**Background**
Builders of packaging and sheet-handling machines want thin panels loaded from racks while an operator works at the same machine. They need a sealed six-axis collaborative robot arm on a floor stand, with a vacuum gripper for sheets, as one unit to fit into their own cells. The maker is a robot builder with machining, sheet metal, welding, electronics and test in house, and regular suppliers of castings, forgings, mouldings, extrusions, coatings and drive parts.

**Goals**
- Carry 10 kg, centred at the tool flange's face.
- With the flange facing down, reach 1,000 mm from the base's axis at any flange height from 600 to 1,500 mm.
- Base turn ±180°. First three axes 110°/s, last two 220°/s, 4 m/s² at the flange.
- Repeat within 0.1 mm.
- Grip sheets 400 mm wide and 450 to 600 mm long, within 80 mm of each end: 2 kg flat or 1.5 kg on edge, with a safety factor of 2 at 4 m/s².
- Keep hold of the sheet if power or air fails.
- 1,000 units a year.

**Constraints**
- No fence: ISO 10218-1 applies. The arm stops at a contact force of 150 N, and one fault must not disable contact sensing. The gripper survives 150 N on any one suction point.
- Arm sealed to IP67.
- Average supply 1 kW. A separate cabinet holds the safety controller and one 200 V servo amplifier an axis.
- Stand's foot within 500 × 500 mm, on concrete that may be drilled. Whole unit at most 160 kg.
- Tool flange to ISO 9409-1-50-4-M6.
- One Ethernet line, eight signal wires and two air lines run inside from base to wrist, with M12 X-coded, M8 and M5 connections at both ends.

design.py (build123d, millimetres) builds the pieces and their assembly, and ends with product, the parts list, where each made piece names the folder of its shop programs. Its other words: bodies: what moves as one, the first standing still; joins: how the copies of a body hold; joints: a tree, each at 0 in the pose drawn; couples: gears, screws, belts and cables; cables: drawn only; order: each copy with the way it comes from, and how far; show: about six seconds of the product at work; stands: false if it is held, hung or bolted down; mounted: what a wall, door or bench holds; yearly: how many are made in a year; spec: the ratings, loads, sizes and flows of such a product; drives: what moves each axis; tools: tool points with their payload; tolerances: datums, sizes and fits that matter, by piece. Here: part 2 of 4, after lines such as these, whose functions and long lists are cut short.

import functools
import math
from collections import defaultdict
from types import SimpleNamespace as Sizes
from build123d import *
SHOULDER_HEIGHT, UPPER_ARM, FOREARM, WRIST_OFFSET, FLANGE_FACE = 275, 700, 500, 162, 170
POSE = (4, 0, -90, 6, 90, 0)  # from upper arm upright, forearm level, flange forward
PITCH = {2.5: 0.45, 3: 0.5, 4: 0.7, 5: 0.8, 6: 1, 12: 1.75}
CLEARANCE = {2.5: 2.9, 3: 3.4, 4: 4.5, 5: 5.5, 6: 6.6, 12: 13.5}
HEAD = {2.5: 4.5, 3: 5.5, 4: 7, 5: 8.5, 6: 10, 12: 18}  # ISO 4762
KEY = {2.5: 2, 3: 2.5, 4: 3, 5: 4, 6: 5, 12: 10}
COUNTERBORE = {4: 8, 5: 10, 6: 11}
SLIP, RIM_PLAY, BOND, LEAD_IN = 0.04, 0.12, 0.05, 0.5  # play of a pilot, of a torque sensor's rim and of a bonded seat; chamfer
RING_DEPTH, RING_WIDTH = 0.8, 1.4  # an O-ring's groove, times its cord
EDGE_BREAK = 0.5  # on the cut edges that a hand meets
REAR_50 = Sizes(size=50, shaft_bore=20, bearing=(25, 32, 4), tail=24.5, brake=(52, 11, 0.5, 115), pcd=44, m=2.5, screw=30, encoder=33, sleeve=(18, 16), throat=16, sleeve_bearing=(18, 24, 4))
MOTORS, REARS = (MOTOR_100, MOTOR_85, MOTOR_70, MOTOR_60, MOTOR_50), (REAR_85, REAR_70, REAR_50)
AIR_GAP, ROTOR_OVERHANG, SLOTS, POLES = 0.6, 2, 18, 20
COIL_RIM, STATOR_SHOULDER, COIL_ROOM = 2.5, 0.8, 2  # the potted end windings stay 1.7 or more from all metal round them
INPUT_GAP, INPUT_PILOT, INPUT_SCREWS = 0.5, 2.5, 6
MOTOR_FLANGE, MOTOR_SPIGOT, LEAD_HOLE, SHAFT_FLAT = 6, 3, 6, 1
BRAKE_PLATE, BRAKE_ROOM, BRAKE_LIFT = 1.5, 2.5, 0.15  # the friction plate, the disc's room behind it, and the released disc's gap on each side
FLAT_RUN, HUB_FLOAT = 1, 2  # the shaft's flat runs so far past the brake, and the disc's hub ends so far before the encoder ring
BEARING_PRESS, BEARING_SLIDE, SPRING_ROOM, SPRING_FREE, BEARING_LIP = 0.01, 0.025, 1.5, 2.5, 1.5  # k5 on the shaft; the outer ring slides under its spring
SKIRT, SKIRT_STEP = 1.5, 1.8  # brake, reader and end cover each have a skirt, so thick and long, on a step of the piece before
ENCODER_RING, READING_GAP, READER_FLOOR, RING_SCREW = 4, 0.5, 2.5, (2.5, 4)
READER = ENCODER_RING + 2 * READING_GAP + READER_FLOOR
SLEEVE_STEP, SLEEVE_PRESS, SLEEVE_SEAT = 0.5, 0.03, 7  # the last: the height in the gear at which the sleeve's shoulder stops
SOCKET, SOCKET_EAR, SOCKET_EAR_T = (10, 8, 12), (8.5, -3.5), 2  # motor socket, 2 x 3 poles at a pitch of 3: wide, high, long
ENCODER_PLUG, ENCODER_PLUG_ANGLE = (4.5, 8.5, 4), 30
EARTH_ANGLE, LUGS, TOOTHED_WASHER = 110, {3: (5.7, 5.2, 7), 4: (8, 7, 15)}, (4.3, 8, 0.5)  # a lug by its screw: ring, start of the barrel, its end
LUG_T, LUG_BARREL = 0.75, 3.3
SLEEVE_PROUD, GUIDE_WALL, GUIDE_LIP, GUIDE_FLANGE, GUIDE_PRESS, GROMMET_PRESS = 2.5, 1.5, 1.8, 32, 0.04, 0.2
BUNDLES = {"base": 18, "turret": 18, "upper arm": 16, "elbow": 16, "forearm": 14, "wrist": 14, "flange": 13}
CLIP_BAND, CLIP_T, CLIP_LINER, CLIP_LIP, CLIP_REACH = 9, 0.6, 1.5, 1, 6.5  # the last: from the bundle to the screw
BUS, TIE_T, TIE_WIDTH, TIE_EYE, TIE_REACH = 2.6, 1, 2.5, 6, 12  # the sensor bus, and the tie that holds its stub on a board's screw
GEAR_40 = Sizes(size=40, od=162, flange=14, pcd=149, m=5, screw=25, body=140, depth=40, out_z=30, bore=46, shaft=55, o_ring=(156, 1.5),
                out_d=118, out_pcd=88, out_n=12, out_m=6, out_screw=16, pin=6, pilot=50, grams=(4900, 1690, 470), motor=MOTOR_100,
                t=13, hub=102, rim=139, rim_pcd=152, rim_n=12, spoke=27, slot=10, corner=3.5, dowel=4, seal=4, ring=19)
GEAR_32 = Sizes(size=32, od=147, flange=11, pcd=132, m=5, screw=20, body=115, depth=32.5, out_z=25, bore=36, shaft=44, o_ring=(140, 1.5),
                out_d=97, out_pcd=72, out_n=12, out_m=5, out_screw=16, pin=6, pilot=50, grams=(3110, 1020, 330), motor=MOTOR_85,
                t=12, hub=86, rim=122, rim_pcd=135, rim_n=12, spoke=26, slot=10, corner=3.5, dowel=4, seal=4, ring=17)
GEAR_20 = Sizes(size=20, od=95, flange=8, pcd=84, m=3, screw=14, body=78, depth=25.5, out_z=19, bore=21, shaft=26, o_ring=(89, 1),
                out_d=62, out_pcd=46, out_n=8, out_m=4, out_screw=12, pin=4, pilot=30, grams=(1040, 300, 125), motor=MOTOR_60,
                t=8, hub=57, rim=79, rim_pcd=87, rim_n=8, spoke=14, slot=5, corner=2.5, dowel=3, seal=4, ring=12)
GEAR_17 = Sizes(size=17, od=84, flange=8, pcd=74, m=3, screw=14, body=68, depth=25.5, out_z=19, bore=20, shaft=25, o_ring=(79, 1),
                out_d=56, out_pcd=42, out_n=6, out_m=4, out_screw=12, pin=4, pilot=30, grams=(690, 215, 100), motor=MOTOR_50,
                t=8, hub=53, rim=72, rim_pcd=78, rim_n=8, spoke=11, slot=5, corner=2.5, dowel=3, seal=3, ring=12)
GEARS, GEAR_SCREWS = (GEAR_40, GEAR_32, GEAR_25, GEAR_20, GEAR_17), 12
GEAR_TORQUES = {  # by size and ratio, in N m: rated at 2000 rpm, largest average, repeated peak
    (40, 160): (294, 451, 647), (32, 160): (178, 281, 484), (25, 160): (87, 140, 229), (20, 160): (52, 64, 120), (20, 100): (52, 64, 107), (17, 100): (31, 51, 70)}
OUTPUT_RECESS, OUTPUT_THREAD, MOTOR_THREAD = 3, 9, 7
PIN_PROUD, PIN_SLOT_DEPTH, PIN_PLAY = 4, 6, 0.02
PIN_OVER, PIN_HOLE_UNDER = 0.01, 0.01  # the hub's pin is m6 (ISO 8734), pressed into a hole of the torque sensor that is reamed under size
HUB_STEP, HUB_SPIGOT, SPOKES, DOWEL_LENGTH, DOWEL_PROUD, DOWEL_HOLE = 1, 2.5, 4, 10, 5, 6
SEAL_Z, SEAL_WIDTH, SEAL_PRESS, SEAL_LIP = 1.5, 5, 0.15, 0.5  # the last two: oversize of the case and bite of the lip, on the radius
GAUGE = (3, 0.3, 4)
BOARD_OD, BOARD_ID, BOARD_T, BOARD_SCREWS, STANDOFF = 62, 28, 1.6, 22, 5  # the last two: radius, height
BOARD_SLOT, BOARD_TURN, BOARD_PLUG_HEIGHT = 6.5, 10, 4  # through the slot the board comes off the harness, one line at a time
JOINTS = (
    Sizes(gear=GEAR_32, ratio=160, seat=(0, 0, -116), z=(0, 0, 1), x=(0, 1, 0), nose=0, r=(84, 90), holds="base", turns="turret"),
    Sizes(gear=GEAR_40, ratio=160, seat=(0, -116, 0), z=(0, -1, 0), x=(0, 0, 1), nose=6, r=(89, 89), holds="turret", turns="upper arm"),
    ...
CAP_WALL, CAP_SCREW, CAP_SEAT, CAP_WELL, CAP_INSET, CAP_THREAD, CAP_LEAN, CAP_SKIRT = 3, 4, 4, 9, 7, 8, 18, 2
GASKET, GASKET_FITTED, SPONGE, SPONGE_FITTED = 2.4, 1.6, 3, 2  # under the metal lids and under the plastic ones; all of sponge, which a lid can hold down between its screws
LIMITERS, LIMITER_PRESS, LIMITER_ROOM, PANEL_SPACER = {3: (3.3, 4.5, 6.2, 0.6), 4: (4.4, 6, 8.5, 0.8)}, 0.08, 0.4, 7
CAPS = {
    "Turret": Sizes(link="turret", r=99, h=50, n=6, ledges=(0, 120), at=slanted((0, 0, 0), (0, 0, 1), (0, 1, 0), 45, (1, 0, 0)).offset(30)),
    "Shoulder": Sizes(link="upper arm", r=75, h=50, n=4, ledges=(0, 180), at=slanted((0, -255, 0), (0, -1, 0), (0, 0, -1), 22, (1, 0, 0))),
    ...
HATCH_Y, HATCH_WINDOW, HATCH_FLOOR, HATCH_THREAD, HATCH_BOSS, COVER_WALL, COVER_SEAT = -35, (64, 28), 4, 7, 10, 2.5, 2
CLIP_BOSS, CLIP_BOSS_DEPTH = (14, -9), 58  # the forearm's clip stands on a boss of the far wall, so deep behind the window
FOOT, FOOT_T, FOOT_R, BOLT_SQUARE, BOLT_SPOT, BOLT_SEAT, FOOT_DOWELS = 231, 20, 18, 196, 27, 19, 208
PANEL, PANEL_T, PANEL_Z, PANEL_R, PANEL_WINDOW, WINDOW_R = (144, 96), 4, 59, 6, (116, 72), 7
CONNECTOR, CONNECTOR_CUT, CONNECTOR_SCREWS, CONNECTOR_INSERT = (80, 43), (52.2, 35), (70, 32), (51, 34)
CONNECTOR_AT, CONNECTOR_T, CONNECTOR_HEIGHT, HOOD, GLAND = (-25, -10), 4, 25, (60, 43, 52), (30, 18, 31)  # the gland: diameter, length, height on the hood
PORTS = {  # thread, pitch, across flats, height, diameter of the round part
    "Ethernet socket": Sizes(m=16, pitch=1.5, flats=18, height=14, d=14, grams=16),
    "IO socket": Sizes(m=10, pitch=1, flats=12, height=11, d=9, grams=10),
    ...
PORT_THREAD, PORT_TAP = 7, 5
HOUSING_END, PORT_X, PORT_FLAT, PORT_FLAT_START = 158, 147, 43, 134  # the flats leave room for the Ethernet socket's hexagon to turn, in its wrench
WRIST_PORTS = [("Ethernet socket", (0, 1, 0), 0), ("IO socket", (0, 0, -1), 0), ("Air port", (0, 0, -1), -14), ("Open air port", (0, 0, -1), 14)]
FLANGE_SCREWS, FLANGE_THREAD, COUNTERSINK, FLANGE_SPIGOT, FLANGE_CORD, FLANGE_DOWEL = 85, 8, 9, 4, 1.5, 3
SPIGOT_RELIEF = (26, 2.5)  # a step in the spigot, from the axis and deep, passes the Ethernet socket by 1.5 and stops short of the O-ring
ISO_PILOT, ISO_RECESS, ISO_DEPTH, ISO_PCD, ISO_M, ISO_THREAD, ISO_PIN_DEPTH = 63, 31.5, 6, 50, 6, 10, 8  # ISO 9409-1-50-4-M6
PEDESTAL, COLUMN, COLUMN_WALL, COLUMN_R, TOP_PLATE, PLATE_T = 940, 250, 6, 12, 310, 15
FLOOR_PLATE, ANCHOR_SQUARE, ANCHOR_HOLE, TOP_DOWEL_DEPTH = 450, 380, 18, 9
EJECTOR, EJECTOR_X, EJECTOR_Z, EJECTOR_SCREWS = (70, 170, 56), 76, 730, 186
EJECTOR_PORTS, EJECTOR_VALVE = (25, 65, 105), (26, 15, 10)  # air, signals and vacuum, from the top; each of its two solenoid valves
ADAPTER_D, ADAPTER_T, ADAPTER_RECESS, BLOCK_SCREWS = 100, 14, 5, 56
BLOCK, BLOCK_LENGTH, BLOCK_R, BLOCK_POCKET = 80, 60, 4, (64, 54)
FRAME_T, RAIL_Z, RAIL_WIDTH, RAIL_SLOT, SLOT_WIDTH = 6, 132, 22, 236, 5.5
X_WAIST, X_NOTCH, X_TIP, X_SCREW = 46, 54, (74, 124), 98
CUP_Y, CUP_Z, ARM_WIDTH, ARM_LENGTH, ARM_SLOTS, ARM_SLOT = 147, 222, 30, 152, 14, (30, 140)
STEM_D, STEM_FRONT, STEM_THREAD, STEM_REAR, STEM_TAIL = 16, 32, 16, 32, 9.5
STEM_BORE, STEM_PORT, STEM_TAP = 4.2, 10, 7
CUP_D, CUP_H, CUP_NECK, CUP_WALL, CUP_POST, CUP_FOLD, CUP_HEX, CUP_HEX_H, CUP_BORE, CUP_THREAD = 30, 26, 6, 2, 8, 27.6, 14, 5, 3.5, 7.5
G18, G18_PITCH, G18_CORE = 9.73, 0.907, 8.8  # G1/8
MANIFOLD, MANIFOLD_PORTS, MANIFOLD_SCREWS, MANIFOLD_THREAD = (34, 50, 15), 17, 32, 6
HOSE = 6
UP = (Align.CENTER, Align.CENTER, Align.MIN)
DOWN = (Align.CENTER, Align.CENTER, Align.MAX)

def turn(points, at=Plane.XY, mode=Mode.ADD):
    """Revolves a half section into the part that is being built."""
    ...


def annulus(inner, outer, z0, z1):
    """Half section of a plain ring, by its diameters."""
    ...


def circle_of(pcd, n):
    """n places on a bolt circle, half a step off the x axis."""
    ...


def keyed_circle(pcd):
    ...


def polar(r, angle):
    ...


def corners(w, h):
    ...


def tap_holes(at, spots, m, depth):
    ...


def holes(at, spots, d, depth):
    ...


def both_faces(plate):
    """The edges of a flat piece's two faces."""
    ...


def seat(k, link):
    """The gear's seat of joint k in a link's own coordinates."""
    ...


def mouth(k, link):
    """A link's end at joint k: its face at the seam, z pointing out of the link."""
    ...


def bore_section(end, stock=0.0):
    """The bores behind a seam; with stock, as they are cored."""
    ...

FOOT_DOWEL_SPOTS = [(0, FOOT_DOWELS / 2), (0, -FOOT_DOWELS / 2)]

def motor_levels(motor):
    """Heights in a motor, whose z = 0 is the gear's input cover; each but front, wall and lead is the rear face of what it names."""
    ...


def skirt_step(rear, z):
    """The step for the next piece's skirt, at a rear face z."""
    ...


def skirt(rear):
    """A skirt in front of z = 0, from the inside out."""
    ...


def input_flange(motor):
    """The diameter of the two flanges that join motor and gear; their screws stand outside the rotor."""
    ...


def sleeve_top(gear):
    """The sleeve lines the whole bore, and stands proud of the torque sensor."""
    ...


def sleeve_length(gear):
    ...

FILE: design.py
def sleeve_sections(gear):
    """A drawn tube with two turned seats, in the gear's coordinates: one is pressed into the output, the other takes the output ring and the bearing."""
    (d, bore), c, top = gear.motor.rear.sleeve, 0.3, sleeve_top(gear)
    head, body, tail = (d + SLEEVE_PRESS) / 2, d / 2 + SLEEVE_STEP, (d - SLIP / 2) / 2
    ring, end = motor_levels(gear.motor).reader - READING_GAP - gear.depth, top - sleeve_length(gear)
    outside = [(head - c, top), (head, top - c), (head, SLEEVE_SEAT), (body, SLEEVE_SEAT), (body, ring), (tail, ring), (tail, end + c), (tail - c, end)]
    return outside, [(bore / 2 + c, top), (bore / 2, top - c), (bore / 2, end + c), (bore / 2 + c, end)]


def make_cable_sleeve(gear):
    outside, inside = sleeve_sections(gear)
    with BuildPart() as sleeve:
        turn(outside + inside[::-1])
    return sleeve.part


def sensor_sections(gear):
    """Outside and inside of a torque sensor, from the spigot; z = 0 lies on the gear's output."""
    c, top, rim, pilot = LEAD_IN, HUB_STEP + gear.t, (gear.od + 1 - RIM_PLAY) / 2, (gear.pilot - SLIP) / 2
    bore = gear.motor.rear.sleeve[0] / 2 + 0.3
    outside = [(pilot - c, -HUB_SPIGOT), (pilot, c - HUB_SPIGOT), (pilot, 0), (gear.hub / 2 - 0.5, 0), (gear.hub / 2 - 0.5, HUB_STEP), (rim - c, HUB_STEP),
               (rim, HUB_STEP + c), (rim, top - c), (rim - c, top)]
    return outside, [(bore + 1, -HUB_SPIGOT), (bore, 1 - HUB_SPIGOT), (bore, top)]


def sensor_windows(gear):
    """The four windows between the spokes and the slot in each spoke."""
    with BuildSketch() as windows:
        Circle(gear.rim / 2)
        Circle(gear.hub / 2, mode=Mode.SUBTRACT)
        with PolarLocations(0, 2, angular_range=180):
            Rectangle(gear.od, gear.spoke, mode=Mode.SUBTRACT)
        fillet(windows.vertices(), gear.corner)
        with PolarLocations((gear.hub + gear.rim) / 4, SPOKES):
            SlotOverall((gear.rim - gear.hub) / 2 - 1, gear.slot)
    return windows.sketch


BOARD_SPOTS = [polar(BOARD_SCREWS, angle) for angle in (0, 180)]
BOARD_HOLES = [polar(BOARD_SCREWS, angle + BOARD_TURN) for angle in (0, 180)]


def pin_angle(gear):
    """The hub's pin stands between two hub screws."""
    return 360 / gear.out_n * round(gear.out_n / 4)


def pin_spot(gear):
    return [polar(gear.out_pcd / 2, pin_angle(gear))]


def pin_length(gear):
    """Two diameters of it sit in the hub."""
    return 2 * gear.pin + PIN_PROUD


def make_hub_pin(gear):
    return make_dowel(gear.pin + PIN_OVER, pin_length(gear))


def make_torque_sensor(gear):
    outside, inside = sensor_sections(gear)
    top = Plane.XY.offset(HUB_STEP + gear.t)
    with BuildPart() as sensor:
        turn(outside + inside[::-1])
        extrude(sensor_windows(gear), amount=HUB_STEP + gear.t, dir=(0, 0, 1), mode=Mode.SUBTRACT)
        holes(top, circle_of(gear.rim_pcd, gear.rim_n), CLEARANCE[gear.m], gear.t)
        holes(top, [(gear.rim_pcd / 2, 0)], gear.dowel, DOWEL_HOLE)
        holes(top, pin_spot(gear), gear.pin - PIN_HOLE_UNDER, HUB_STEP + gear.t)
        holes(top, circle_of(gear.out_pcd, gear.out_n), CLEARANCE[gear.out_m], HUB_STEP + gear.t)
        holes(top, circle_of(gear.out_pcd, gear.out_n), COUNTERBORE[gear.out_m], gear.out_m + 0.4)
        holes(top, BOARD_SPOTS, 3, HUB_STEP + gear.t + HUB_SPIGOT)
    return sensor.part


def make_sensor_board():
    with BuildPart() as board:
        turn(annulus(BOARD_ID, BOARD_OD, 0, BOARD_T))
        Box(BOARD_OD, BOARD_SLOT, BOARD_T, align=(Align.MIN, Align.MAX, Align.MIN), mode=Mode.SUBTRACT)
        holes(Plane.XY.offset(BOARD_T), BOARD_HOLES, 3.2, BOARD_T)
    return board.part


# ================================================================ flange unit; its z is axis 6, from axis 5
FLANGE_END = mouth(5, "flange")
FLANGE_AXIS = Plane((0, 0, 0), x_dir=JOINTS[5].x, z_dir=JOINTS[5].z)
HOUSING_START, HOUSING_R, HOUSING_BORE = FLANGE_END.at.origin.X, FLANGE_END.r, GEAR_17.rim
FLANGE_DOWEL_SPOT = [(-FLANGE_SCREWS / 2, 0)]
HOUSING_FLOOR = Plane((0, 0, HOUSING_START + FLANGE_END.recess), x_dir=(1, 0, 0), z_dir=(0, 0, -1))


def port_seat(way, aside):
    """A port's seat on the flange housing, in the housing's coordinates."""
    out = FLANGE_AXIS.to_local_coords(Vector(way))
    return Plane(out * PORT_FLAT + Vector(0, 0, 1).cross(out) * aside + Vector(0, 0, PORT_X), x_dir=(0, 0, 1), z_dir=out)


def flange_housing_sections():
    c, bore = LEAD_IN, HOUSING_BORE / 2
    outside = [(HOUSING_R - c, HOUSING_START), (HOUSING_R, HOUSING_START + c), (HOUSING_R, HOUSING_END - c), (HOUSING_R - c, HOUSING_END)]
    inside = [(r, HOUSING_START - z) for r, z in bore_section(FLANGE_END)[1:-2]]
    groove = [(bore, HOUSING_END - RING_DEPTH * FLANGE_CORD), (bore + RING_WIDTH * FLANGE_CORD, HOUSING_END - RING_DEPTH * FLANGE_CORD), (bore + RING_WIDTH * FLANGE_CORD, HOUSING_END)]
    return outside, inside + groove


def make_flange_housing():
    outside, inside = flange_housing_sections()
    with BuildPart() as housing:
        turn(outside + inside[::-1])
        tap_holes(HOUSING_FLOOR, circle_of(GEAR_17.rim_pcd, GEAR_17.rim_n), GEAR_17.m, FLANGE_END.thread)
        holes(HOUSING_FLOOR, [(GEAR_17.rim_pcd / 2, 0)], GEAR_17.dowel, DOWEL_HOLE)
        holes(Plane.XY.offset(HOUSING_END), FLANGE_DOWEL_SPOT, FLANGE_DOWEL, DOWEL_HOLE)
        tap_holes(Plane.XY.offset(HOUSING_END), circle_of(FLANGE_SCREWS, 4), 4, FLANGE_THREAD)
        for name, way, aside in WRIST_PORTS:
            at = port_seat(way, aside)
            with Locations(at.location * Pos(PORT_FLAT_START - PORT_X, 0, 0)):
                Box(30, 80, 10, align=(Align.MIN, Align.CENTER, Align.MIN), mode=Mode.SUBTRACT)
            holes(at, [(0, 0)], PORTS[name].m, 16)
    return housing.part


ISO_PIN = [(0, ISO_PCD / 2)]


def tool_flange_sections():
    c, disc, pilot, spigot = LEAD_IN, FLANGE_FACE - ISO_DEPTH, (ISO_PILOT - SLIP) / 2, (HOUSING_BORE - SLIP) / 2
    outside = [(spigot - c, HOUSING_END - FLANGE_SPIGOT), (spigot, HOUSING_END - FLANGE_SPIGOT + c), (spigot, HOUSING_END), (HOUSING_R - c, HOUSING_END), (HOUSING_R, HOUSING_END + c),
               (HOUSING_R, disc - c), (HOUSING_R - c, disc), (pilot, disc), (pilot, FLANGE_FACE - c), (pilot - c, FLANGE_FACE)]
    return outside, [(0, disc), (ISO_RECESS / 2, disc), (ISO_RECESS / 2, FLANGE_FACE - c), (ISO_RECESS / 2 + c, FLANGE_FACE)]


def make_tool_flange():
    outside, inside = tool_flange_sections()
    face = Plane.XY.offset(FLANGE_FACE)
    with BuildPart() as flange:
        turn([(0, outside[0][1])] + outside + inside[::-1])
        with Locations((SPIGOT_RELIEF[0], 0, HOUSING_END - FLANGE_SPIGOT)):
            Box(HOUSING_R, HOUSING_BORE, SPIGOT_RELIEF[1], align=(Align.MIN, Align.CENTER, Align.MIN), mode=Mode.SUBTRACT)
        tap_holes(face, circle_of(ISO_PCD, 4), ISO_M, ISO_THREAD)
        holes(face, ISO_PIN, ISO_M, ISO_PIN_DEPTH)
        holes(face, FLANGE_DOWEL_SPOT, FLANGE_DOWEL, FLANGE_FACE - HOUSING_END)
        for x, y in circle_of(FLANGE_SCREWS, 4):
            turn([(0, 0), (COUNTERSINK / 2, 0), (CLEARANCE[4] / 2, (CLEARANCE[4] - COUNTERSINK) / 2), (CLEARANCE[4] / 2, -ISO_DEPTH), (0, -ISO_DEPTH)], Plane((x, y, FLANGE_FACE - ISO_DEPTH)), Mode.SUBTRACT)
    return flange.part


# ================================================================ suction frame
def tool_adapter_sections():
    c, r, recess = LEAD_IN, ADAPTER_D / 2, ISO_PILOT / 2 + 0.03
    outside = [(r - 1, -ADAPTER_RECESS), (r, 1 - ADAPTER_RECESS), (r, ADAPTER_T - 1), (r - 1, ADAPTER_T)]
    return outside, [(recess + c, -ADAPTER_RECESS), (recess, c - ADAPTER_RECESS), (recess, 0), (12, 0), (12, ADAPTER_T)]


BLOCK_SPOTS = corners(BLOCK_SCREWS, BLOCK_SCREWS)


def make_tool_adapter():
    outside, inside = tool_adapter_sections()
    top = Plane.XY.offset(ADAPTER_T)
    with BuildPart() as adapter:
        turn(outside + inside[::-1])
        holes(top, circle_of(ISO_PCD, 4), CLEARANCE[ISO_M], ADAPTER_T)
        holes(top, circle_of(ISO_PCD, 4), COUNTERBORE[ISO_M], ISO_M + 0.4)
        holes(top, ISO_PIN, ISO_M, ADAPTER_T)
        holes(top, BLOCK_SPOTS, 6, ADAPTER_T + ADAPTER_RECESS)
    return adapter.part


def make_tool_block():
    with BuildPart() as block:
        with BuildSketch():
            RectangleRounded(BLOCK, BLOCK, BLOCK_R)
        extrude(amount=BLOCK_LENGTH)
        holes(Plane.XY.offset(BLOCK_LENGTH), [(0, 0)], *BLOCK_POCKET)
        holes(Plane.XY.offset(BLOCK_LENGTH), BLOCK_SPOTS, CLEARANCE[6], BLOCK_LENGTH)
    return block.part


MANIFOLD_SPOTS = [(0, MANIFOLD_SCREWS / 2), (0, -MANIFOLD_SCREWS / 2)]


def x_plate_outline():
    top = RAIL_Z + RAIL_WIDTH / 2
    quarter = [(X_WAIST, 0), (X_TIP[1], top - RAIL_WIDTH), (X_TIP[1], top), (X_TIP[0], top), (0, X_NOTCH)]
    half = quarter + [(-x, y) for x, y in quarter[-2:0:-1]]
    with BuildSketch() as outline:
        Polygon(*half, *[(-x, -y) for x, y in half], align=None)
        fillet([v for v in outline.vertices() if abs(v.Y) < RAIL_Z / 2], 14)
        fillet([v for v in outline.vertices() if abs(v.Y) > RAIL_Z - RAIL_WIDTH], 4)
    return outline.sketch


def make_x_plate():
    top = Plane.XY.offset(FRAME_T)
    with BuildPart() as plate:
        extrude(x_plate_outline(), amount=FRAME_T, dir=(0, 0, 1))
        holes(top, BLOCK_SPOTS, CLEARANCE[6], FRAME_T)
        holes(top, corners(2 * X_SCREW, 2 * RAIL_Z), 5, FRAME_T)
        holes(top, MANIFOLD_SPOTS, 4, FRAME_T)
    return plate.part


RAIL_SPOTS = [(side * CUP_Y + k * ARM_SLOTS / 2, 0) for side in (-1, 1) for k in (-1, 1)]


def cup_rail_outline():
    with BuildSketch() as outline:
        RectangleRounded(2 * CUP_Y + ARM_WIDTH, RAIL_WIDTH, 2)
        SlotOverall(RAIL_SLOT, SLOT_WIDTH, mode=Mode.SUBTRACT)
    return outline.sketch


def make_cup_rail():
    with BuildPart() as rail:
        extrude(cup_rail_outline(), amount=FRAME_T)
        chamfer(both_faces(rail), EDGE_BREAK)
        holes(Plane.XY.offset(FRAME_T), RAIL_SPOTS, 5, FRAME_T)
    return rail.part


def make_cup_arm():
    """The stem stands at the origin, and the arm runs toward +x."""
    with BuildPart() as arm:
        with BuildSketch():
            Circle(ARM_WIDTH / 2)
            Rectangle(ARM_LENGTH, ARM_WIDTH, align=(Align.MIN, Align.CENTER))
            Circle(12.5 / 2, mode=Mode.SUBTRACT)
            with Locations(*[(sum(ARM_SLOT) / 2, k * ARM_SLOTS / 2) for k in (-1, 1)]):
                SlotOverall(ARM_SLOT[1] - ARM_SLOT[0], SLOT_WIDTH, mode=Mode.SUBTRACT)
        extrude(amount=FRAME_T)
    return arm.part


def cup_stem_outside():
    """From the cup's end; z = 0 is the shoulder on the arm, with an M12 thread behind it."""
    r, tail = STEM_D / 2, STEM_TAIL / 2
    return [(r - 1, STEM_FRONT), (r, STEM_FRONT - 1), (r, 0), (6, 0), (6, 1.25 - STEM_THREAD), (tail, -STEM_THREAD), (tail, LEAD_IN - STEM_REAR), (tail - LEAD_IN, -STEM_REAR)]


def make_cup_stem():
    rear, port = STEM_TAP - STEM_REAR, STEM_FRONT - STEM_PORT
    inside = [(5 / 2, -STEM_REAR), (5 / 2, rear), (STEM_BORE / 2, rear), (STEM_BORE / 2, port - 3), (G18_CORE / 2, port - 3), (G18_CORE / 2, port), (G18 / 2, port), (G18 / 2, STEM_FRONT)]
    with BuildPart() as stem:
        turn(cup_stem_outside() + inside)
    return stem.part


def manifold_ports():
    """Four outlets and the inlet."""
    w, h, t = MANIFOLD
    return [Plane((i * MANIFOLD_PORTS / 2, j * h / 2, t / 2), z_dir=(0, j, 0)) for i, j in corners(2, 2)] + [Plane((w / 2, 0, t / 2 + 0.5), z_dir=(1, 0, 0))]


def passage_depth(port):
    return (MANIFOLD[1] if port.z_dir.Y else MANIFOLD[0] + MANIFOLD_PORTS) / 2 + 1


def make_vacuum_manifold():
    w, h, t = MANIFOLD
    with BuildPart() as block:
        Box(w, h, t, align=UP)
        for at in manifold_ports():
            holes(at, [(0, 0)], 5, MANIFOLD_THREAD)
            holes(at, [(0, 0)], STEM_BORE, passage_depth(at))
        holes(Plane.XY.offset(t), MANIFOLD_SPOTS, CLEARANCE[4], t)
    return block.part


# ================================================================ pedestal
FOOT_HOLES = [*corners(ANCHOR_SQUARE, ANCHOR_SQUARE), (0, 0)]  # anchors, and a vent for welding


def pedestal_foot_outline():
    with BuildSketch() as outline:
        RectangleRounded(FLOOR_PLATE, FLOOR_PLATE, 10)
    return outline.sketch


def make_pedestal_foot():
    with BuildPart() as foot:
        extrude(pedestal_foot_outline(), amount=PLATE_T)
        chamfer(both_faces(foot), EDGE_BREAK)
        with Locations(Plane.XY.offset(PLATE_T)):
            with Locations(*FOOT_HOLES):
                CounterSinkHole(ANCHOR_HOLE / 2, ANCHOR_HOLE / 2 + EDGE_BREAK, counter_sink_angle=90)
    return foot.part


EJECTOR_AT = Plane((EJECTOR_X, -COLUMN / 2, EJECTOR_Z), x_dir=(1, 0, 0), z_dir=(0, -1, 0))
EJECTOR_SPOTS = [(0, EJECTOR_SCREWS / 2), (0, -EJECTOR_SCREWS / 2)]


def make_pedestal_column():
    with BuildPart() as column:
        with BuildSketch(Plane.XY.offset(PLATE_T)):
            RectangleRounded(COLUMN, COLUMN, COLUMN_R)
            RectangleRounded(COLUMN - 2 * COLUMN_WALL, COLUMN - 2 * COLUMN_WALL, COLUMN_R - COLUMN_WALL, mode=Mode.SUBTRACT)
        extrude(amount=PEDESTAL - 2 * PLATE_T)
        holes(EJECTOR_AT, EJECTOR_SPOTS, 5, COLUMN_WALL)
    return column.part


def pedestal_top_outline():
    with BuildSketch() as outline:
        RectangleRounded(TOP_PLATE, TOP_PLATE, 3)
    return outline.sketch


def make_pedestal_top():
    top = Plane.XY.offset(PLATE_T)
    with BuildPart() as plate:
        extrude(pedestal_top_outline(), amount=PLATE_T)
        chamfer(both_faces(plate), EDGE_BREAK)
        holes(top, corners(BOLT_SQUARE, BOLT_SQUARE), 12, PLATE_T)
        holes(top, FOOT_DOWEL_SPOTS, 8, TOP_DOWEL_DEPTH)
    return plate.part


# ================================================================ bought units, by their outsides
def make_reducer_housing(gear):
    motor, c = gear.motor, 0.8
    body, cover, cord = gear.body / 2 - SLIP / 2, -gear.depth, motor.cord
    with BuildPart() as case:
        turn([(gear.shaft / 2 + 0.5, cover), (motor.od / 2 - 1, cover), (motor.od / 2 - 1, cover + MOTOR_SPIGOT + 0.5),
              (motor.spigot / 2, cover + MOTOR_SPIGOT + 0.5), (motor.spigot / 2, cover + RING_DEPTH * cord), (motor.spigot / 2 + RING_WIDTH * cord, cover + RING_DEPTH * cord), (motor.spigot / 2 + RING_WIDTH * cord, cover),
              (body - c, cover), (body, cover + c), (body, 0), (gear.od / 2, 0), (gear.od / 2, gear.flange - c), (gear.od / 2 - c, gear.flange), (body, gear.flange),
              (body, gear.out_z - 1 - c), (body - c, gear.out_z - 1), (gear.out_d / 2 + 0.5, gear.out_z - 1), (gear.out_d / 2 + 0.5, 2), (gear.shaft / 2 + 0.5, 2)])
        ring, ring_cord = gear.o_ring
        turn(annulus(ring, ring + 2 * RING_WIDTH * ring_cord, 0, RING_DEPTH * ring_cord), mode=Mode.SUBTRACT)
        holes(Plane.XY.offset(gear.flange), circle_of(gear.pcd, GEAR_SCREWS), CLEARANCE[gear.m], gear.flange)
        holes(Plane.XY.offset(cover + MOTOR_THREAD), keyed_circle(motor.pcd), motor.m, MOTOR_THREAD)
        with BuildSketch():  # the body centres the gear, so its dowel is free along the radius
            with Locations((gear.pcd / 2, 0)):
                SlotOverall(gear.dowel + 0.6, gear.dowel + PIN_PLAY)
        extrude(amount=DOWEL_HOLE, mode=Mode.SUBTRACT)
    return case.part


def make_reducer_output(gear):
    sleeve, top = gear.motor.rear.sleeve[0] / 2, gear.out_z
    with BuildPart() as disc:
        turn([(gear.shaft / 2 + 0.5, 2.3), (gear.out_d / 2, 2.3), (gear.out_d / 2, top - 0.5), (gear.out_d / 2 - 0.5, top), (gear.pilot / 2 + 0.3, top), (gear.pilot / 2, top - 0.3),
              (gear.pilot / 2, top - OUTPUT_RECESS), (sleeve, top - OUTPUT_RECESS), (sleeve, SLEEVE_SEAT), (gear.shaft / 2 + 0.5, SLEEVE_SEAT)])
        holes(Plane.XY.offset(top), circle_of(gear.out_pcd, gear.out_n), gear.out_m, OUTPUT_THREAD + 1)
        with BuildSketch(Plane.XY.offset(top)):  # the pilot centres the hub, so its pin is free along the radius
            with Locations(*pin_spot(gear)):
                SlotOverall(gear.pin + 1, gear.pin + PIN_OVER + PIN_PLAY, rotation=pin_angle(gear))
        extrude(amount=-PIN_SLOT_DEPTH, mode=Mode.SUBTRACT)
    return disc.part


def make_reducer_input(gear):
    motor, front = gear.motor, -gear.depth - INPUT_GAP
    face, flange, pilot, top = front - motor.input_t, input_flange(motor) / 2, (motor.input - SLIP / 2) / 2, SLEEVE_SEAT - 0.5
    with BuildPart() as shaft:
        turn([(gear.bore / 2, face - INPUT_PILOT), (pilot - LEAD_IN, face - INPUT_PILOT), (pilot, face - INPUT_PILOT + LEAD_IN), (pilot, face), (flange, face), (flange, front),
              (gear.shaft / 2, front), (gear.shaft / 2, top), (gear.bore / 2, top)])
        holes(Plane.XY.offset(front), circle_of(motor.input_pcd, INPUT_SCREWS), motor.input_m, motor.input_t)
    return shaft.part


def make_motor_stator(motor):
    z = motor_levels(motor)
    inner, outer = motor.gap_d / 2 + 1.3, motor.od / 2 - COIL_RIM
    with BuildPart() as stator:
        turn(annulus(motor.gap_d, motor.od, z.back, z.front))
        for face, way in ((z.front, 1), (z.back, -1)):  # end windings
            turn([(inner, face), (outer, face), (outer, face + way * (motor.coil - 1.2)), (outer - 1.2, face + way * motor.coil), (inner + 1.2, face + way * motor.coil), (inner, face + way * (motor.coil - 1.2))])
        with Locations((0, 0, z.back)):
            with PolarLocations(motor.gap_d / 2, SLOTS):
                Box(2, 1.2, motor.stack, align=UP, mode=Mode.SUBTRACT)
    return stator.part


def make_motor_rotor(motor):
    z, outer = motor_levels(motor), motor.gap_d - 2 * AIR_GAP
    with BuildPart() as rotor:
        turn(annulus(motor.bore, outer, z.back - ROTOR_OVERHANG, z.front + ROTOR_OVERHANG))
        with Locations((0, 0, z.back - ROTOR_OVERHANG)):
            with PolarLocations(outer / 2, POLES):  # gaps between the magnets
                Box(3, 0.6, motor.stack + 2 * ROTOR_OVERHANG, align=UP, mode=Mode.SUBTRACT)
    return rotor.part


def make_bearing_ring(bearing, outer):
    bore, od, width = bearing
    side = 1 if outer else -1
    r, skin, ball, c = (bore + od) / 4 + 0.05 * side, (od if outer else bore) / 2, width / 4, 0.2
    with BuildPart() as ring:
        turn([(skin - side * c, 0), (r, 0), (r, -ball), (r + ball / 2, -2 * ball), (r, -3 * ball), (r, -width), (skin - side * c, -width), (skin, c - width), (skin, -c)])
    return ring.part


def make_wave_spring(rear):
    bore, od, _ = rear.bearing
    with BuildPart() as spring:
        turn(annulus((bore + od) / 2 + 0.8, od - 0.4, 0, SPRING_ROOM + 0.2))
    return spring.part


def make_brake_body(rear):
    """Friction plate, armature and coil body, with the disc's room between; z = 0 lies on the motor."""
    od, length = rear.brake[:2]
    hub, disc, plate, armature = rear.tail / 2 + 3, rear.pcd / 2 - 2.5, -BRAKE_PLATE, -BRAKE_PLATE - BRAKE_ROOM
    with BuildPart() as brake:
        turn([(hub, 0), *skirt(rear), (od / 2, plate), (od / 2 - 1, plate), (od / 2 - 1, -5.5), (od / 2, -5.5), (od / 2, SKIRT_STEP - length), *skirt_step(rear, -length), (hub, -length),
              (hub, armature), (disc, armature), (disc, plate), (hub, plate)])
        holes(Plane.XY, keyed_circle(rear.pcd), CLEARANCE[rear.m], length)
    return brake.part


def make_brake_disc(rear):
    """Plate and armature alone place it: on the shaft's flat its hub has 2 or more free at each end, for the stack's scatter and the linings' wear."""
    hub, disc, end = rear.tail / 2 + 2.5, rear.pcd / 2 - 3, HUB_FLOAT - rear.brake[1] - READING_GAP
    front, back = -BRAKE_PLATE - BRAKE_LIFT, BRAKE_LIFT - BRAKE_PLATE - BRAKE_ROOM
    with BuildPart() as rotor:
        turn([(0, front), (disc, front), (disc, back), (hub, back), (hub, end), (0, end)])
        with BuildSketch():
            Circle(rear.tail / 2)
            with Locations((rear.tail / 2 - SHAFT_FLAT + BOND, 0)):
                Rectangle(5, rear.tail, align=(Align.MIN, Align.CENTER), mode=Mode.SUBTRACT)
        extrude(amount=end, mode=Mode.SUBTRACT)
    return rotor.part


def encoder_plug(rear):
    """The mouth of the reader's keyed socket."""
    return Rot(0, 0, ENCODER_PLUG_ANGLE) * Pos((rear.brake[0] + ENCODER_PLUG[0]) / 2 - 0.5, 0, -1 - ENCODER_PLUG[2])


def make_encoder_reader(rear):
    """A cup with sensors on both faces of its floor; z = 0 lies on the brake."""
    cup, bore = rear.encoder / 2 + 1, rear.sleeve[0] / 2 + 1.5
    with BuildPart() as reader:
        turn([(cup, 0), *skirt(rear), (rear.brake[0] / 2, SKIRT_STEP - READER), *skirt_step(rear, -READER), (bore, -READER), (bore, READER_FLOOR - READER), (cup, READER_FLOOR - READER)])
        with Locations(encoder_plug(rear)):
            Box(*ENCODER_PLUG, align=UP)
        holes(Plane.XY, keyed_circle(rear.pcd), CLEARANCE[rear.m], READER)
    return reader.part


def ring_seat(rear, output):
    """The bore of an encoder ring, and the radius at which its set screw bears."""
    return (rear.sleeve[0], (rear.sleeve[0] - SLIP / 2) / 2) if output else (rear.tail - 2 * SLEEVE_STEP, rear.tail / 2 - SHAFT_FLAT)


def make_encoder_ring(rear, output):
    with BuildPart() as ring:
        turn(annulus(ring_seat(rear, output)[0], rear.encoder, -ENCODER_RING, 0))
        holes(Plane((rear.encoder / 2, 0, -ENCODER_RING / 2), z_dir=(1, 0, 0)), [(0, 0)], RING_SCREW[0], rear.encoder / 2)
    return ring.part


def make_motor_socket():
    """A keyed socket with an ear for its screw; it stands on z = 0, and its mouth looks to -z."""
    wide, high, long = SOCKET
    with BuildPart() as socket:
        Box(*SOCKET, align=DOWN)
        with BuildSketch():
            SlotCenterPoint((wide / 2, SOCKET_EAR[1] + 1), SOCKET_EAR, 5)
        extrude(amount=-SOCKET_EAR_T)
        holes(Plane.XY, [SOCKET_EAR], CLEARANCE[2.5], SOCKET_EAR_T)
        holes(Plane.XY.offset(5 - long), [(0, high / 2)], 2, 5)  # key
    return socket.part


def make_lip_seal(gear):
    lip, case = gear.od / 2 - SEAL_LIP, gear.od / 2 + gear.seal + SEAL_PRESS
    with BuildPart() as seal:
        turn([(case, 0), (case, SEAL_WIDTH), (lip + 1, SEAL_WIDTH), (lip, 1.6), (lip, 1), (lip + 1, 0.6), (lip + 1.6, SEAL_WIDTH - 1.4), (case - 1, SEAL_WIDTH - 1.4), (case - 1, 0)])
    return seal.part


def make_harness_guide(rear):
    """It is pushed over the sleeve's head, z = 0, and gives the harness a rounded mouth to turn in; the sensor board lies over its flange and keeps it on."""
    grip = rear.sleeve[0] - 2 * GUIDE_PRESS
    collar = grip + 2 * GUIDE_WALL
    with BuildPart() as guide:
        turn(annulus(grip, collar, 0.3 - SLEEVE_PROUD, 0))
        turn(annulus(rear.throat, max(collar, GUIDE_FLANGE), 0, GUIDE_LIP))
        fillet(guide.edges().group_by(Axis.Z)[-1].sort_by(SortBy.RADIUS)[0], GUIDE_LIP - 0.3)
    return guide.part


def make_harness_grommet():
    """It clamps the harness in the last sleeve's head."""
    d, inner = REAR_50.sleeve
    bore, shank = BUNDLES["flange"] / 2, inner / 2 + GROMMET_PRESS
    with BuildPart() as grommet:
        turn([(bore, -8), (shank - 2 * GROMMET_PRESS, -8), (shank, -7), (shank, 0), (d / 2, 0), (d / 2, 2), (bore + 1, 2), (bore, 1)])
    return grommet.part


def clip_loop(bundle):
    """The middle of a clip's loop, from its screw; z runs along the harness."""
    return Plane((CLIP_REACH + bundle / 2, 0, CLIP_T + CLIP_LINER + bundle / 2), x_dir=(1, 0, 0), z_dir=(0, 1, 0))


def make_clip_band(bundle):
    loop, r = clip_loop(bundle), bundle / 2 + CLIP_LINER
    with BuildPart() as band:
        with BuildSketch():  # its two legs, closed on each other by the screw
            Circle(CLIP_BAND / 2)
            Rectangle(loop.origin.X, CLIP_BAND, align=(Align.MIN, Align.CENTER))
            Circle(CLEARANCE[4] / 2, mode=Mode.SUBTRACT)
        extrude(amount=2 * CLIP_T)
        with Locations(loop):
            Cylinder(r + CLIP_T, CLIP_BAND)
            Cylinder(r, CLIP_BAND, mode=Mode.SUBTRACT)
    return band.part


def make_clip_liner(bundle):
    """Its lips grip the band's edges."""
    r, half = bundle / 2 + CLIP_LINER, CLIP_BAND / 2
    side = [(r, half), (r + CLIP_T - 0.1, half), (r + CLIP_T - 0.1, half + CLIP_LIP), (bundle / 2, half + CLIP_LIP)]
    with BuildPart() as liner:
        turn(side + [(x, -z) for x, z in reversed(side)], clip_loop(bundle))
    return liner.part


TIE_LOOP = Plane((TIE_REACH + BUS / 2, 0, TIE_T / 2), x_dir=(1, 0, 0), z_dir=(0, 1, 0))

def make_stub_tie():
    with BuildPart() as tie:
        with BuildSketch():
            Circle(TIE_EYE / 2)
            Rectangle(TIE_REACH, TIE_WIDTH, align=(Align.MIN, Align.CENTER))
            Circle(CLEARANCE[3] / 2, mode=Mode.SUBTRACT)
        extrude(amount=TIE_T)
        with Locations(TIE_LOOP):
            Cylinder(BUS / 2 + TIE_T, TIE_WIDTH)
            Cylinder(BUS / 2, TIE_WIDTH, mode=Mode.SUBTRACT)
    return tie.part


def make_earth_lug(m):
    """A ring terminal; on the motors its barrel is bent upright."""
    ring, start, end = LUGS[m]
    with BuildPart() as lug:
        with BuildSketch():
            Circle(ring / 2)
            Rectangle(start + (m == 4), 3, align=(Align.MIN, Align.CENTER))
            Circle((m + 0.3) / 2, mode=Mode.SUBTRACT)
        extrude(amount=LUG_T)
        with Locations((start, 0) if m == 3 else Plane((start, 0, LUG_BARREL / 2), z_dir=(1, 0, 0))):
            Cylinder(LUG_BARREL / 2, end if m == 3 else end - start, align=UP)
    return lug.part


def make_limiter(m, seat_t):
    """It stands on the casting, z = 0."""
    bore, shank, flange, t = LIMITERS[m]
    r, top = (shank + LIMITER_PRESS) / 2, SPONGE_FITTED + seat_t
    with BuildPart() as limiter:
        turn([(bore / 2, 0), (r - 0.2, 0), (r, 0.4), (r, top), (flange / 2, top), (flange / 2, top + t), (bore / 2, top + t)])
    return limiter.part


def make_strain_gauge():
    with BuildPart() as gauge:
        Box(*GAUGE, align=(Align.CENTER, Align.MIN, Align.CENTER))
    return gauge.part


def make_port(name):
    """A socket, air port or vent that screws into a wall; z = 0 is its seat."""
    port = PORTS[name]
    with BuildPart() as part:
        with BuildSketch():
            RegularPolygon(port.flats / 2, 6, major_radius=False, rotation=30)
        extrude(amount=3)
        Cylinder(port.d / 2, port.height, align=UP)
        chamfer(part.edges().sort_by(Axis.Z)[-1], 0.8)
        Cylinder(port.m / 2, PORT_THREAD, align=DOWN)
        if name == "Open air port":
            holes(Plane.XY.offset(port.height), [(0, 0)], 5, PORT_TAP)
            holes(Plane.XY.offset(port.height), [(0, 0)], 2.5, port.height + PORT_THREAD)
    return part.part


def make_main_connector():
    w, h, high = HOOD
    with BuildPart() as housing:
        with BuildSketch():
            RectangleRounded(*CONNECTOR, 4)
        extrude(amount=CONNECTOR_T)
        with BuildSketch():
            RectangleRounded(w - 2, h - 2, 4)
        extrude(amount=CONNECTOR_HEIGHT)
        with BuildSketch():  # the contact insert
            RectangleRounded(*CONNECTOR_INSERT, 3)
        extrude(amount=-PANEL_T - 2)
        holes(Plane.XY.offset(CONNECTOR_T), corners(*CONNECTOR_SCREWS), CLEARANCE[4], CONNECTOR_T)
        with BuildSketch(Plane.XY.offset(CONNECTOR_HEIGHT)):  # the hood, locked on
            RectangleRounded(w, h, 4)
        extrude(amount=high)
        fillet(housing.edges().group_by(Axis.Z)[-1], 3)
        with BuildSketch(Plane.XY.offset(CONNECTOR_HEIGHT - 10)):  # the locking lever, round one end
            with Locations((-w / 4, 0)):
                RectangleRounded(w / 2 + 2, h + 6, 6)
        extrude(amount=8)
        with Locations(Plane((-w / 6, 0, CONNECTOR_HEIGHT - 6), z_dir=(0, 1, 0))):  # its pivots
            Cylinder(3.5, h + 12)
        with Locations(Plane((0, -h / 2, CONNECTOR_HEIGHT + GLAND[2]), z_dir=(0, -1, 0))):  # cable gland
            Cylinder(GLAND[0] / 2, GLAND[1], align=UP)
    return housing.part


def make_vacuum_ejector():
    w, h, t = EJECTOR
    with BuildPart() as unit:
        with BuildSketch():
            RectangleRounded(w, h, 5)
        extrude(amount=t)
        fillet(unit.edges().group_by(Axis.Z)[-1], 3)
        with BuildSketch():  # mounting lugs
            SlotCenterToCenter(EJECTOR_SCREWS, 16, rotation=90)
        extrude(amount=4)
        with Locations(*[Plane((-w / 2, h / 2 - down, t / 2), z_dir=(-1, 0, 0)) for down in EJECTOR_PORTS]):
            Cylinder(7, 14, align=UP)
        with Locations(*[(0, h / 2 - down, t) for down in EJECTOR_PORTS[:2]]):  # supply valve and blow-off valve, each with its hand button
            Box(*EJECTOR_VALVE, align=UP)
            Cylinder(2.5, EJECTOR_VALVE[2] + 1.5, align=UP)
        with Locations((0, h / 2 - EJECTOR_PORTS[2], t)):  # the blow-off's throttle screw
            Cylinder(4.5, 8, align=UP)
        holes(Plane((0, -h / 2, t / 2 + 6), z_dir=(0, -1, 0)), [(0, 0)], 20, 4)  # the exhaust's silencer
        holes(Plane.XY.offset(4), EJECTOR_SPOTS, CLEARANCE[5], 4)
    return unit.part


def make_suction_cup_fitting():
    with BuildPart() as fitting:
        with BuildSketch():
            RegularPolygon(CUP_HEX / 2, 6, major_radius=False)
        extrude(amount=-CUP_HEX_H)
        Cylinder(G18 / 2, CUP_THREAD, align=UP)
        chamfer(fitting.faces().sort_by(Axis.Z)[-1].edges(), G18_PITCH * 0.6)
        Cylinder(CUP_POST / 2, CUP_HEX_H + CUP_NECK, align=DOWN)  # the spigot in the cup's neck
        Hole(CUP_BORE / 2)
    return fitting.part


def make_suction_cup():
    """Bellows with one and a half folds, hanging from its fitting."""
    r, z, fold = CUP_POST / 2 + CUP_WALL, -CUP_HEX_H - CUP_NECK, (CUP_H - CUP_NECK) / 1.6
    outside = [(r, -CUP_HEX_H), (r, z), (CUP_FOLD / 2, z - 0.45 * fold), (CUP_FOLD / 2, z - 0.55 * fold), (r + 0.12 * CUP_D, z - fold), (CUP_D / 2, -CUP_HEX_H - CUP_H)]
    with BuildPart() as cup:
        turn(outside + [(x - CUP_WALL, height) for x, height in reversed(outside)])
    return cup.part


def make_push_in_fitting(elbow=False):
    with BuildPart() as fitting:
        with BuildSketch():
            RegularPolygon(4 if elbow else 6, 6, major_radius=False)
        extrude(amount=4)
        Cylinder(5 / 2, 4, align=DOWN)
        if elbow:
            Cylinder(4, 13, align=UP)
            with Locations(Plane((-6, 0, 13), z_dir=(1, 0, 0))):
                Cylinder(6.4, 27, align=UP)
            holes(Plane((21, 0, 13), z_dir=(1, 0, 0)), [(0, 0)], HOSE, 23)
        else:
            Cylinder(5.9, 19, align=UP)
            holes(Plane.XY.offset(19), [(0, 0)], HOSE, 17)
        holes(Plane.XY.offset(13), [(0, 0)], 2.5, 17)
    return fitting.part


# ================================================================ standard parts
def make_screw(m, length, head="cap"):
    """ISO 4762, ISO 7380 (button), ISO 10642 (countersunk) or ISO 4026 (set)."""
    r, top = HEAD[m] / 2, {"cap": m, "button": 0.55 * m, "countersunk": 0, "set": 0}[head]
    crown = {"cap": [(m / 2, 0), (r, 0), (r, 0.9 * m), (r - 0.1 * m, m)], "button": [(m / 2, 0), (0.95 * m, 0), (0.95 * m, 0.1 * m), (0.75 * m, 0.36 * m), (0.42 * m, top)],
             "countersunk": [(m / 2, -0.62 * m), (1.12 * m, 0)], "set": [(m / 2, 0)]}[head]
    with BuildPart() as screw:
        turn([(0, -length), (0.4 * m, -length), (m / 2, 0.1 * m - length), *crown, (0, top)])
        with BuildSketch(Plane.XY.offset(top)):
            RegularPolygon({"cap": KEY[m], "set": m / 2}.get(head, 0.63 * m) / 2, 6, major_radius=False)
        extrude(amount=-0.45 * m, mode=Mode.SUBTRACT)
    return screw.part


def make_dowel(d, length):
    with BuildPart() as dowel:
        Cylinder(d / 2, length, align=UP)
        chamfer(dowel.edges().filter_by(GeomType.CIRCLE), d / 10)
    return dowel.part


def make_o_ring(bore, cord):
    with BuildPart() as ring:
        Torus((bore + cord) / 2, cord / 2)
    return ring.part


def make_washer(bore, od, t):
    with BuildPart() as washer:
        turn(annulus(bore, od, 0, t))
    return washer.part


def make_hexagon(m, flats, height, stud=0):
    """A nut or, with a stud, a standoff."""
    with BuildPart() as nut:
        with BuildSketch():
            RegularPolygon(flats / 2, 6, major_radius=False)
        extrude(amount=height)
        holes(Plane.XY.offset(height), [(0, 0)], m, min(height - 1, 10) if stud else height)
        if stud:
            Cylinder(m / 2, stud, align=DOWN)
    return nut.part


FRAME = {"base": Pos(0, 0, PEDESTAL)}
FRAME["turret"] = FRAME["base"] * Pos(0, 0, SHOULDER_HEIGHT) * Rot(0, 0, POSE[0])
FRAME["upper arm"] = FRAME["turret"] * Rot(0, POSE[1], 0)
FRAME["elbow"] = FRAME["upper arm"] * Pos(0, 0, UPPER_ARM) * Rot(0, -POSE[2], 0)
FRAME["forearm"] = FRAME["elbow"] * Rot(POSE[3], 0, 0)
FRAME["wrist"] = FRAME["forearm"] * Pos(FOREARM, 0, 0) * Rot(0, -POSE[4], 0)
FRAME["flange"] = FRAME["wrist"] * Pos(0, WRIST_OFFSET, 0) * Rot(POSE[5], 0, 0)
LINKS = list(FRAME)
AXES = ((0, 0, 1), (0, 1, 0), (0, -1, 0), (1, 0, 0), (0, -1, 0), (1, 0, 0))
AXIS_NAMES = ("base turn", "shoulder", "elbow", "forearm roll", "wrist bend", "flange turn")
TOOL = FRAME["flange"] * FLANGE_AXIS.location
BLOCK_Z = FLANGE_FACE + ADAPTER_T
PLATE_Z = BLOCK_Z + BLOCK_LENGTH
ARM_FACE = PLATE_Z + 3 * FRAME_T
OVER = Rot(180, 0, 0)


def world(frame, point):
    return (frame * Pos(*point)).position


def way(frame, direction):
    return world(frame, direction) - frame.position


def held(k):
    """The gear's seat of joint k, as the link that holds the drive carries it."""
    return FRAME[JOINTS[k].holds] * seat(k, JOINTS[k].holds).location


def turned(k):
    """The same place, turned with the gear's output."""
    return FRAME[JOINTS[k].turns] * seat(k, JOINTS[k].turns).location


def motor_place(k):
    return held(k) * Pos(0, 0, -JOINTS[k].gear.depth)


def board_z(k):
    gear = JOINTS[k].gear
    return gear.out_z + HUB_STEP + gear.t + STANDOFF


def gauge_x(gear):
    """The gauges lie on the spokes' flanks next to the hub's fillet, where the strain is largest: at peak torque 1.1 to 1.4 mV/V in aluminium, 0.4 to 0.5 in steel."""
    return math.sqrt((gear.hub / 2 + gear.corner) ** 2 - (gear.spoke / 2 + gear.corner) ** 2) + GAUGE[0] / 2


def gauge_places(gear):
    """One on each flank. Two opposite spokes make a channel's full bridge, so that side loads cancel."""
    middle = gear.out_z + HUB_STEP + gear.t / 2
    return [Rot(0, 0, 360 / SPOKES * n) * Pos(gauge_x(gear), 0, middle) * Rot(flip, 0, 0) * Pos(0, gear.spoke / 2, 0) for n in range(SPOKES) for flip in (0, 180)]


# ================================================================ pieces
ALUMINIUM, HARD_ALUMINIUM, WHITE, BLUE = "aluminium 6061-T6", "aluminium 7075-T6", "#f1f0ec paint", "#1560c8 plastic"
SENSOR_STEEL = "alloy steel 42CrMo4"  # bar that is sold quenched and tempered to 30 HRC; lapped bare under the gauges, and its seats go on degreased
SPONGE_RUBBER = "foam"  # closed-cell silicone sponge with a skin on both faces, 60 kPa at 25%
pieces = {}


def made(name, material, finish, **more):
    pieces[name] = {"folder": name.lower().replace(" ", "_"), "material": material, "finish": finish, **more}


def bought(name, what, material=None, finish=None, grams=None, **more):
    pieces[name] = {key: value for key, value in {"bought": what, "material": material, "finish": finish, "grams": grams, **more}.items() if value}


def thread(male, d, start, end, pitch=None):
    return {"male": male, "d": d, "pitch": pitch or PITCH[d], "from": list(start), "to": list(end)}


for name in ("Base", "Turret", "Upper arm", "Elbow housing", "Forearm", "Wrist housing"):
    made(name, "aluminium A356", WHITE)
for name in CAPS:
    made(f"{name} cap", "ABS", BLUE)
    made(f"{name} cap gasket", SPONGE_RUBBER, "#1560c8 rubber")
made("Forearm cover", "ABS", "#f1f0ec plastic")
made("Forearm cover gasket", SPONGE_RUBBER, "white rubber")
made("Connector panel", "aluminium 5052-H32", "light grey paint")
made("Connector panel gasket", SPONGE_RUBBER, "white rubber")
made("Floor cover", "aluminium 5052-H32", "aluminium")
made("Floor cover gasket", SPONGE_RUBBER, "white rubber")
made("Flange housing", ALUMINIUM, WHITE)
made("Tool flange", "stainless steel 303", "stainless steel")
made("Sensor board", "FR4", "green plastic")
made("Pedestal foot", "mild steel S235", "black paint")
made("Pedestal column", "mild steel S235", "black paint")
made("Pedestal top", "mild steel S235", "bright steel")
made("Tool adapter", ALUMINIUM, "#1a1a1c anodised aluminium")
made("Tool block", ALUMINIUM, "#a9b8c8 anodised aluminium")
made("X plate", HARD_ALUMINIUM, "#efece4 anodised aluminium")
made("Cup rail", HARD_ALUMINIUM, "#ecd9a0 anodised aluminium")
made("Cup arm", HARD_ALUMINIUM, "#ecd9a0 anodised aluminium")
made("Cup stem", ALUMINIUM, "#1a1a1c anodised aluminium")
made("Vacuum manifold", "brass C360", "brass")
for motor in MOTORS:
    size = motor.od
    made(f"Motor housing {size}", ALUMINIUM, "aluminium")
    made(f"Motor shaft {size}", "steel C45", "bright steel")
    made(f"Cable sleeve {size}", "stainless steel 304", "stainless steel")
    unit = f"frameless servo motor {size} x {motor.stack}, bore {motor.bore}, {motor.torque} N m, wound for 200 V, potted, with thermistor"
    bought(f"Motor stator {size}", unit, "electrical steel and copper", "copper", motor.grams[0])
    bought(f"Motor rotor {size}", unit, "steel with magnets", "nickel", motor.grams[1])
    bought(f"Motor O-ring {size}", f"ORING {motor.spigot}x{motor.cord}")
for rear in REARS:
    size, od = rear.size, rear.bearing[1]
    made(f"End cover {size}", ALUMINIUM, "aluminium")
    for ring in ("inner", "outer"):
        for name, bearing in (("Bearing", rear.bearing), ("Sleeve bearing", rear.sleeve_bearing)):
            bought(f"{name} {ring} ring {size}", "thin section ball bearing {} x {} x {}, sealed".format(*bearing), "bearing steel", "bright steel", round(bearing[1] * bearing[2] / 22))
    bought(f"Wave spring {size}", f"wave spring washer for a bore of {od}, free height {SPRING_FREE}, 40 N at {SPRING_ROOM}", "spring steel", "blackened steel", 2, flexible=True)
    unit = f"spring-applied brake {rear.brake[2]} N m, released by a solenoid coil 24 V {round(rear.brake[0] / 7)} W, hollow, {rear.brake[0]} x {rear.brake[1]}"
    bought(f"Brake body {size}", unit, "mild steel S235", "zinc steel", rear.brake[3])
    bought(f"Brake disc {size}", unit, "steel with linings", "blackened steel", round(rear.brake[3] / 10))
    unit = f"dual absolute magnetic encoder {rear.encoder}, 20 bit, multi-turn by a Wiegand counter without battery, 12 V and data on one pair, in an aluminium case"
    bought(f"Encoder reader {size}", unit, "aluminium 6061-T6", "black anodised aluminium", round(rear.encoder * 0.8))
    for name, output in (("Motor", False), ("Output", True)):
        bore = ring_seat(rear, output)[0]
        bought(f"{name} encoder ring {size}", unit, "stainless steel 430", "dark grey steel", round((rear.encoder**2 - bore**2) / 42),
               threads=[thread(False, RING_SCREW[0], (rear.encoder / 2, 0, -ENCODER_RING / 2), (bore / 2, 0, -ENCODER_RING / 2))])
    bought(f"Harness guide {size}", f"push-on cable protection bush for a tube of {rear.sleeve[0]} outside, throat {rear.throat}, {max(rear.sleeve[0] + 2 * GUIDE_WALL, GUIDE_FLANGE):g} across", "PA6", "black plastic", 1)
bought("Harness grommet", f"split cable grommet, bore {BUNDLES['flange']}, for a tube of {REAR_50.sleeve[1]} inside", "rubber NBR", "black rubber", 2)
bought("Stub tie", f"screw-mount cable tie {TIE_WIDTH} wide, M3", "PA6", "black plastic", 0.3)
for gear in GEARS:
    tilted = gear in (GEAR_32, GEAR_20)  # on axes 1 and 4 the spokes also carry the whole bending moment of the arm beyond them
    made(f"Torque sensor {gear.size}", *((SENSOR_STEEL, "blackened steel") if tilted else (HARD_ALUMINIUM, "aluminium")))
    bought(f"Lip seal {gear.size}", f"rotary lip seal {gear.od} x {gear.od + 2 * gear.seal} x {SEAL_WIDTH}, FKM", "rubber FKM", "black rubber", round(gear.od / 8))
    bought(f"Gear O-ring {gear.size}", "ORING {}x{}".format(*gear.o_ring))
    bought(f"Hub pin {gear.pin}", f"hardened dowel pin {gear.pin} m6 x {pin_length(gear)}, steel, ISO 8734", "bearing steel", "bright steel")
for joint in JOINTS:
    gear, motor, size = joint.gear, joint.gear.motor, f"{joint.gear.size} i{joint.ratio}"
    kind = f"hollow unit {gear.size}, " + (f"flange turned down to {gear.od}" if gear is GEAR_40 else "high-torque series")
    unit = (f"strain wave reducer, {kind}, {joint.ratio} to 1, {GEAR_TORQUES[gear.size, joint.ratio][0]} N m, bore {gear.bore}, "
            "with crossed roller bearing; seats, input flange and pin slots to order")
    bought(f"Reducer housing {size}", unit, "alloy steel", "grey steel", gear.grams[0],
           threads=[thread(False, motor.m, (x, y, -gear.depth), (x, y, MOTOR_THREAD - gear.depth)) for x, y in keyed_circle(motor.pcd)])
    bought(f"Reducer output {size}", unit, "bearing steel", "blackened steel", gear.grams[1],
           threads=[thread(False, gear.out_m, (x, y, gear.out_z), (x, y, gear.out_z - OUTPUT_THREAD - 1)) for x, y in circle_of(gear.out_pcd, gear.out_n)])
    front = -gear.depth - INPUT_GAP
    bought(f"Reducer input {size}", unit, "alloy steel", "bright steel", gear.grams[2],
           threads=[thread(False, motor.input_m, (x, y, front - motor.input_t), (x, y, front)) for x, y in circle_of(motor.input_pcd, INPUT_SCREWS)])
for name, what in {"Ethernet socket": "M12 X-coded panel socket, 8 pins, with cap", "IO socket": "M8 A-coded panel socket, 8 pins, with cap",
                   "Air port": "bulkhead air port M5 with plug, for 4 mm hose", "Open air port": "bulkhead air port M5, for 4 mm hose", "Vent plug": "membrane vent plug M12 x 1.5, IP67",
                   "Test plug": "screw plug M8 x 1 for the leak test"}.items():
    port = PORTS[name]
    bought(name, f"{what}, O-ring under its hexagon", "brass", "black plastic" if name == "Vent plug" else "nickel", port.grams, threads=[thread(True, port.m, (0, 0, 0), (0, 0, -PORT_THREAD), port.pitch)] + [thread(False, 5, (0, 0, port.height), (0, 0, port.height - PORT_TAP))] * (name == "Open air port"))
bought("Main connector", "rectangular power inlet and signal connector, high-density insert size 6 B, 55 crimp pins and earth, 10 A, 250 V, panel housing with its gasket, and locking hood", "aluminium A380", "dark grey paint", 380)
bought("Motor socket", "keyed six-pole socket for motor and brake, 2 x 3 at a pitch of 3, 250 V, 8 A, with screw ear", "PA6", "black plastic", 2)
bought("Strain gauge", "foil strain gauge, 1000 ohm, grid 1.5 long", "polyimide", "#d08a20 plastic", 0.01)
bought("Standoff", "male-female hexagon standoff M3 x 5 + 6", "brass", "brass", 1.2, threads=[thread(True, 3, (0, 0, 0), (0, 0, -6)), thread(False, 3, (0, 0, STANDOFF), (0, 0, 1))])
bought("Vacuum ejector", "compact vacuum ejector with normally open supply valve, non-return valve, normally closed blow-off valve with throttle, filter, silencer and vacuum switch, 24 V 4 W",
       "PA6-GF30", "black plastic", 700)
bought("Suction cup", "bellows suction cup 30 mm, 1.5 folds, silicone, G1/8 male with self-closing flow valve, 24 N", "silicone", "#f0e2cc rubber")
bought("Suction cup fitting", pieces["Suction cup"]["bought"], "aluminium", "aluminium", threads=[thread(True, G18, (0, 0, 0), (0, 0, CUP_THREAD), G18_PITCH)])
bought("Push-in fitting", "push-in pneumatic fitting M5, 6 mm tube, straight, 10 bar", "brass", "brass", 7, threads=[thread(True, 5, (0, 0, 0), (0, 0, -4))])
bought("Push-in elbow", "push-in elbow M5, 6 mm tube, swivelling, 10 bar", "PBT-GF30", "black plastic", 6, threads=[thread(True, 5, (0, 0, 0), (0, 0, -4))])
bought("Flange O-ring", f"ORING {HOUSING_BORE}x{FLANGE_CORD}")
bought("Earth lug", "crimp ring terminal M3, bare, bent, 0.5-1.5 mm2", "copper", "tin", 0.6)
bought("Link earth lug", "crimp ring terminal M4, bare, 1.5 mm2", "copper", "tin", 0.9)
bought("Toothed washer", "serrated lock washer M4, DIN 6798 A", "stainless steel 304", "stainless steel")
for name, m, seat_t in (("Cap limiter", CAP_SCREW, CAP_SEAT), ("Cover limiter", 3, COVER_SEAT)):
    bought(name, f"flanged compression limiter, knurled, for M{m}, {LIMITERS[m][1]} x {SPONGE_FITTED + seat_t:g}", "stainless steel 304", "stainless steel")
bought("Panel spacer", f"spacer ring {CLEARANCE[4]} x {PANEL_SPACER} x {GASKET_FITTED}", "stainless steel 304", "stainless steel")
bought("Earth washer", "large washer M4, ISO 7093", "stainless steel 304", "stainless steel")
bought("Foot washer", "ISO7089 M12")
bought("Stem nut", "ISO4035 M12")

# ================================================================ copies: where each lies, what it moves with, and how it goes in
places, bodies, joins = defaultdict(list), {link: [] for link in LINKS}, []
# Steel cap screws are of class 12.9. The hubs' are tightened to 4, 8 and 14 N m (M4, M5, M6), and grip 1.25 to 1.5 times their gear's peak torque.
STANDARDS = {"cap": ("Cap screw", "ISO4762"), "button": ("Button screw", "ISO7380"), "countersunk": ("Countersunk screw", "ISO10642"), "set": ("Set screw", "ISO4026")}


def copy(name, place, body):
    places[name].append(place)
    bodies.setdefault(body, []).append(f"{name}-{len(places[name])}")
    return bodies[body][-1]


def step(copies, frame=None, travel=0, direction=(0, 0, 1)):
    entry = {"put": [copies] if isinstance(copies, str) else list(copies)}
    return {**entry, "from": list(way(frame, direction)), "travel": travel} if frame else entry


def group(name, steps):
    return {"group": name, "steps": steps}


def screws(m, length, frame, spots, z, body, head="cap", over=False, travel=0, lock="thread lock", stainless=False):
    """The step that drives screws at these spots; over: their heads look to -z."""
    kind, standard = STANDARDS[head]
    name = ", ".join(filter(None, (f"{kind} M{m}x{length}", stainless and "stainless", lock)))
    bought(name, f"{standard} M{m}x{length}", *("stainless steel 304", "stainless steel") * stainless)
    side = OVER if over else Location()
    return step([copy(name, frame * Pos(x, y, z) * side, body) for x, y in spots], frame * side, travel or length + 2)


def dowels(d, length, frame, spots, z, body, into):
    name = f"Dowel {d}x{length}"
    bought(name, f"ISO2338 {d}x{length}")
    copies = [copy(name, frame * Pos(x, y, z), body) for x, y in spots]
    joins.extend([pin, into, "press"] for pin in copies)  # m6 tapped into H7, and shut in at both ends; drawn size on size
    return step(copies, frame, length + 2)


def bond(a, b):
    """Retaining compound under rotor and stator, gauge cement under the gauges."""
    joins.append([a, b, "glue"])


def earth(link):
    """A link's earth lug, under a screw of its own and over a toothed washer on bare metal."""
    at, t = EARTH_PLACES[link], TOOTHED_WASHER[2]
    return [step(copy("Toothed washer", at, link), at, 10), step(copy("Link earth lug", at * Pos(0, 0, t), link), at, 10), screws(4, 8, at, [(0, 0)], t + LUG_T, link, lock=None)]


def clip(link):
    """A link's P-clip is opened, laid round the harness and screwed down."""
    at, bundle, travel = CLIPS[link], BUNDLES[link], CLIP_BOSS_DEPTH + 20 if link == "forearm" else 20
    unit = f"P-clip {bundle} mm, band {CLIP_BAND} wide, rubber-lined steel, M4"
    bought(f"Clip band {bundle}", unit, "mild steel S235", "zinc steel", bundle / 4)
    bought(f"Clip liner {bundle}", unit, "rubber NBR", "black rubber", round(bundle / 12, 1))
    return [step([copy(f"Clip {part} {bundle}", at, link) for part in ("band", "liner")], at, travel),
            screws(4, 6 if link == "base" else 8, at, [(0, 0)], 2 * CLIP_T, link, travel=travel)]
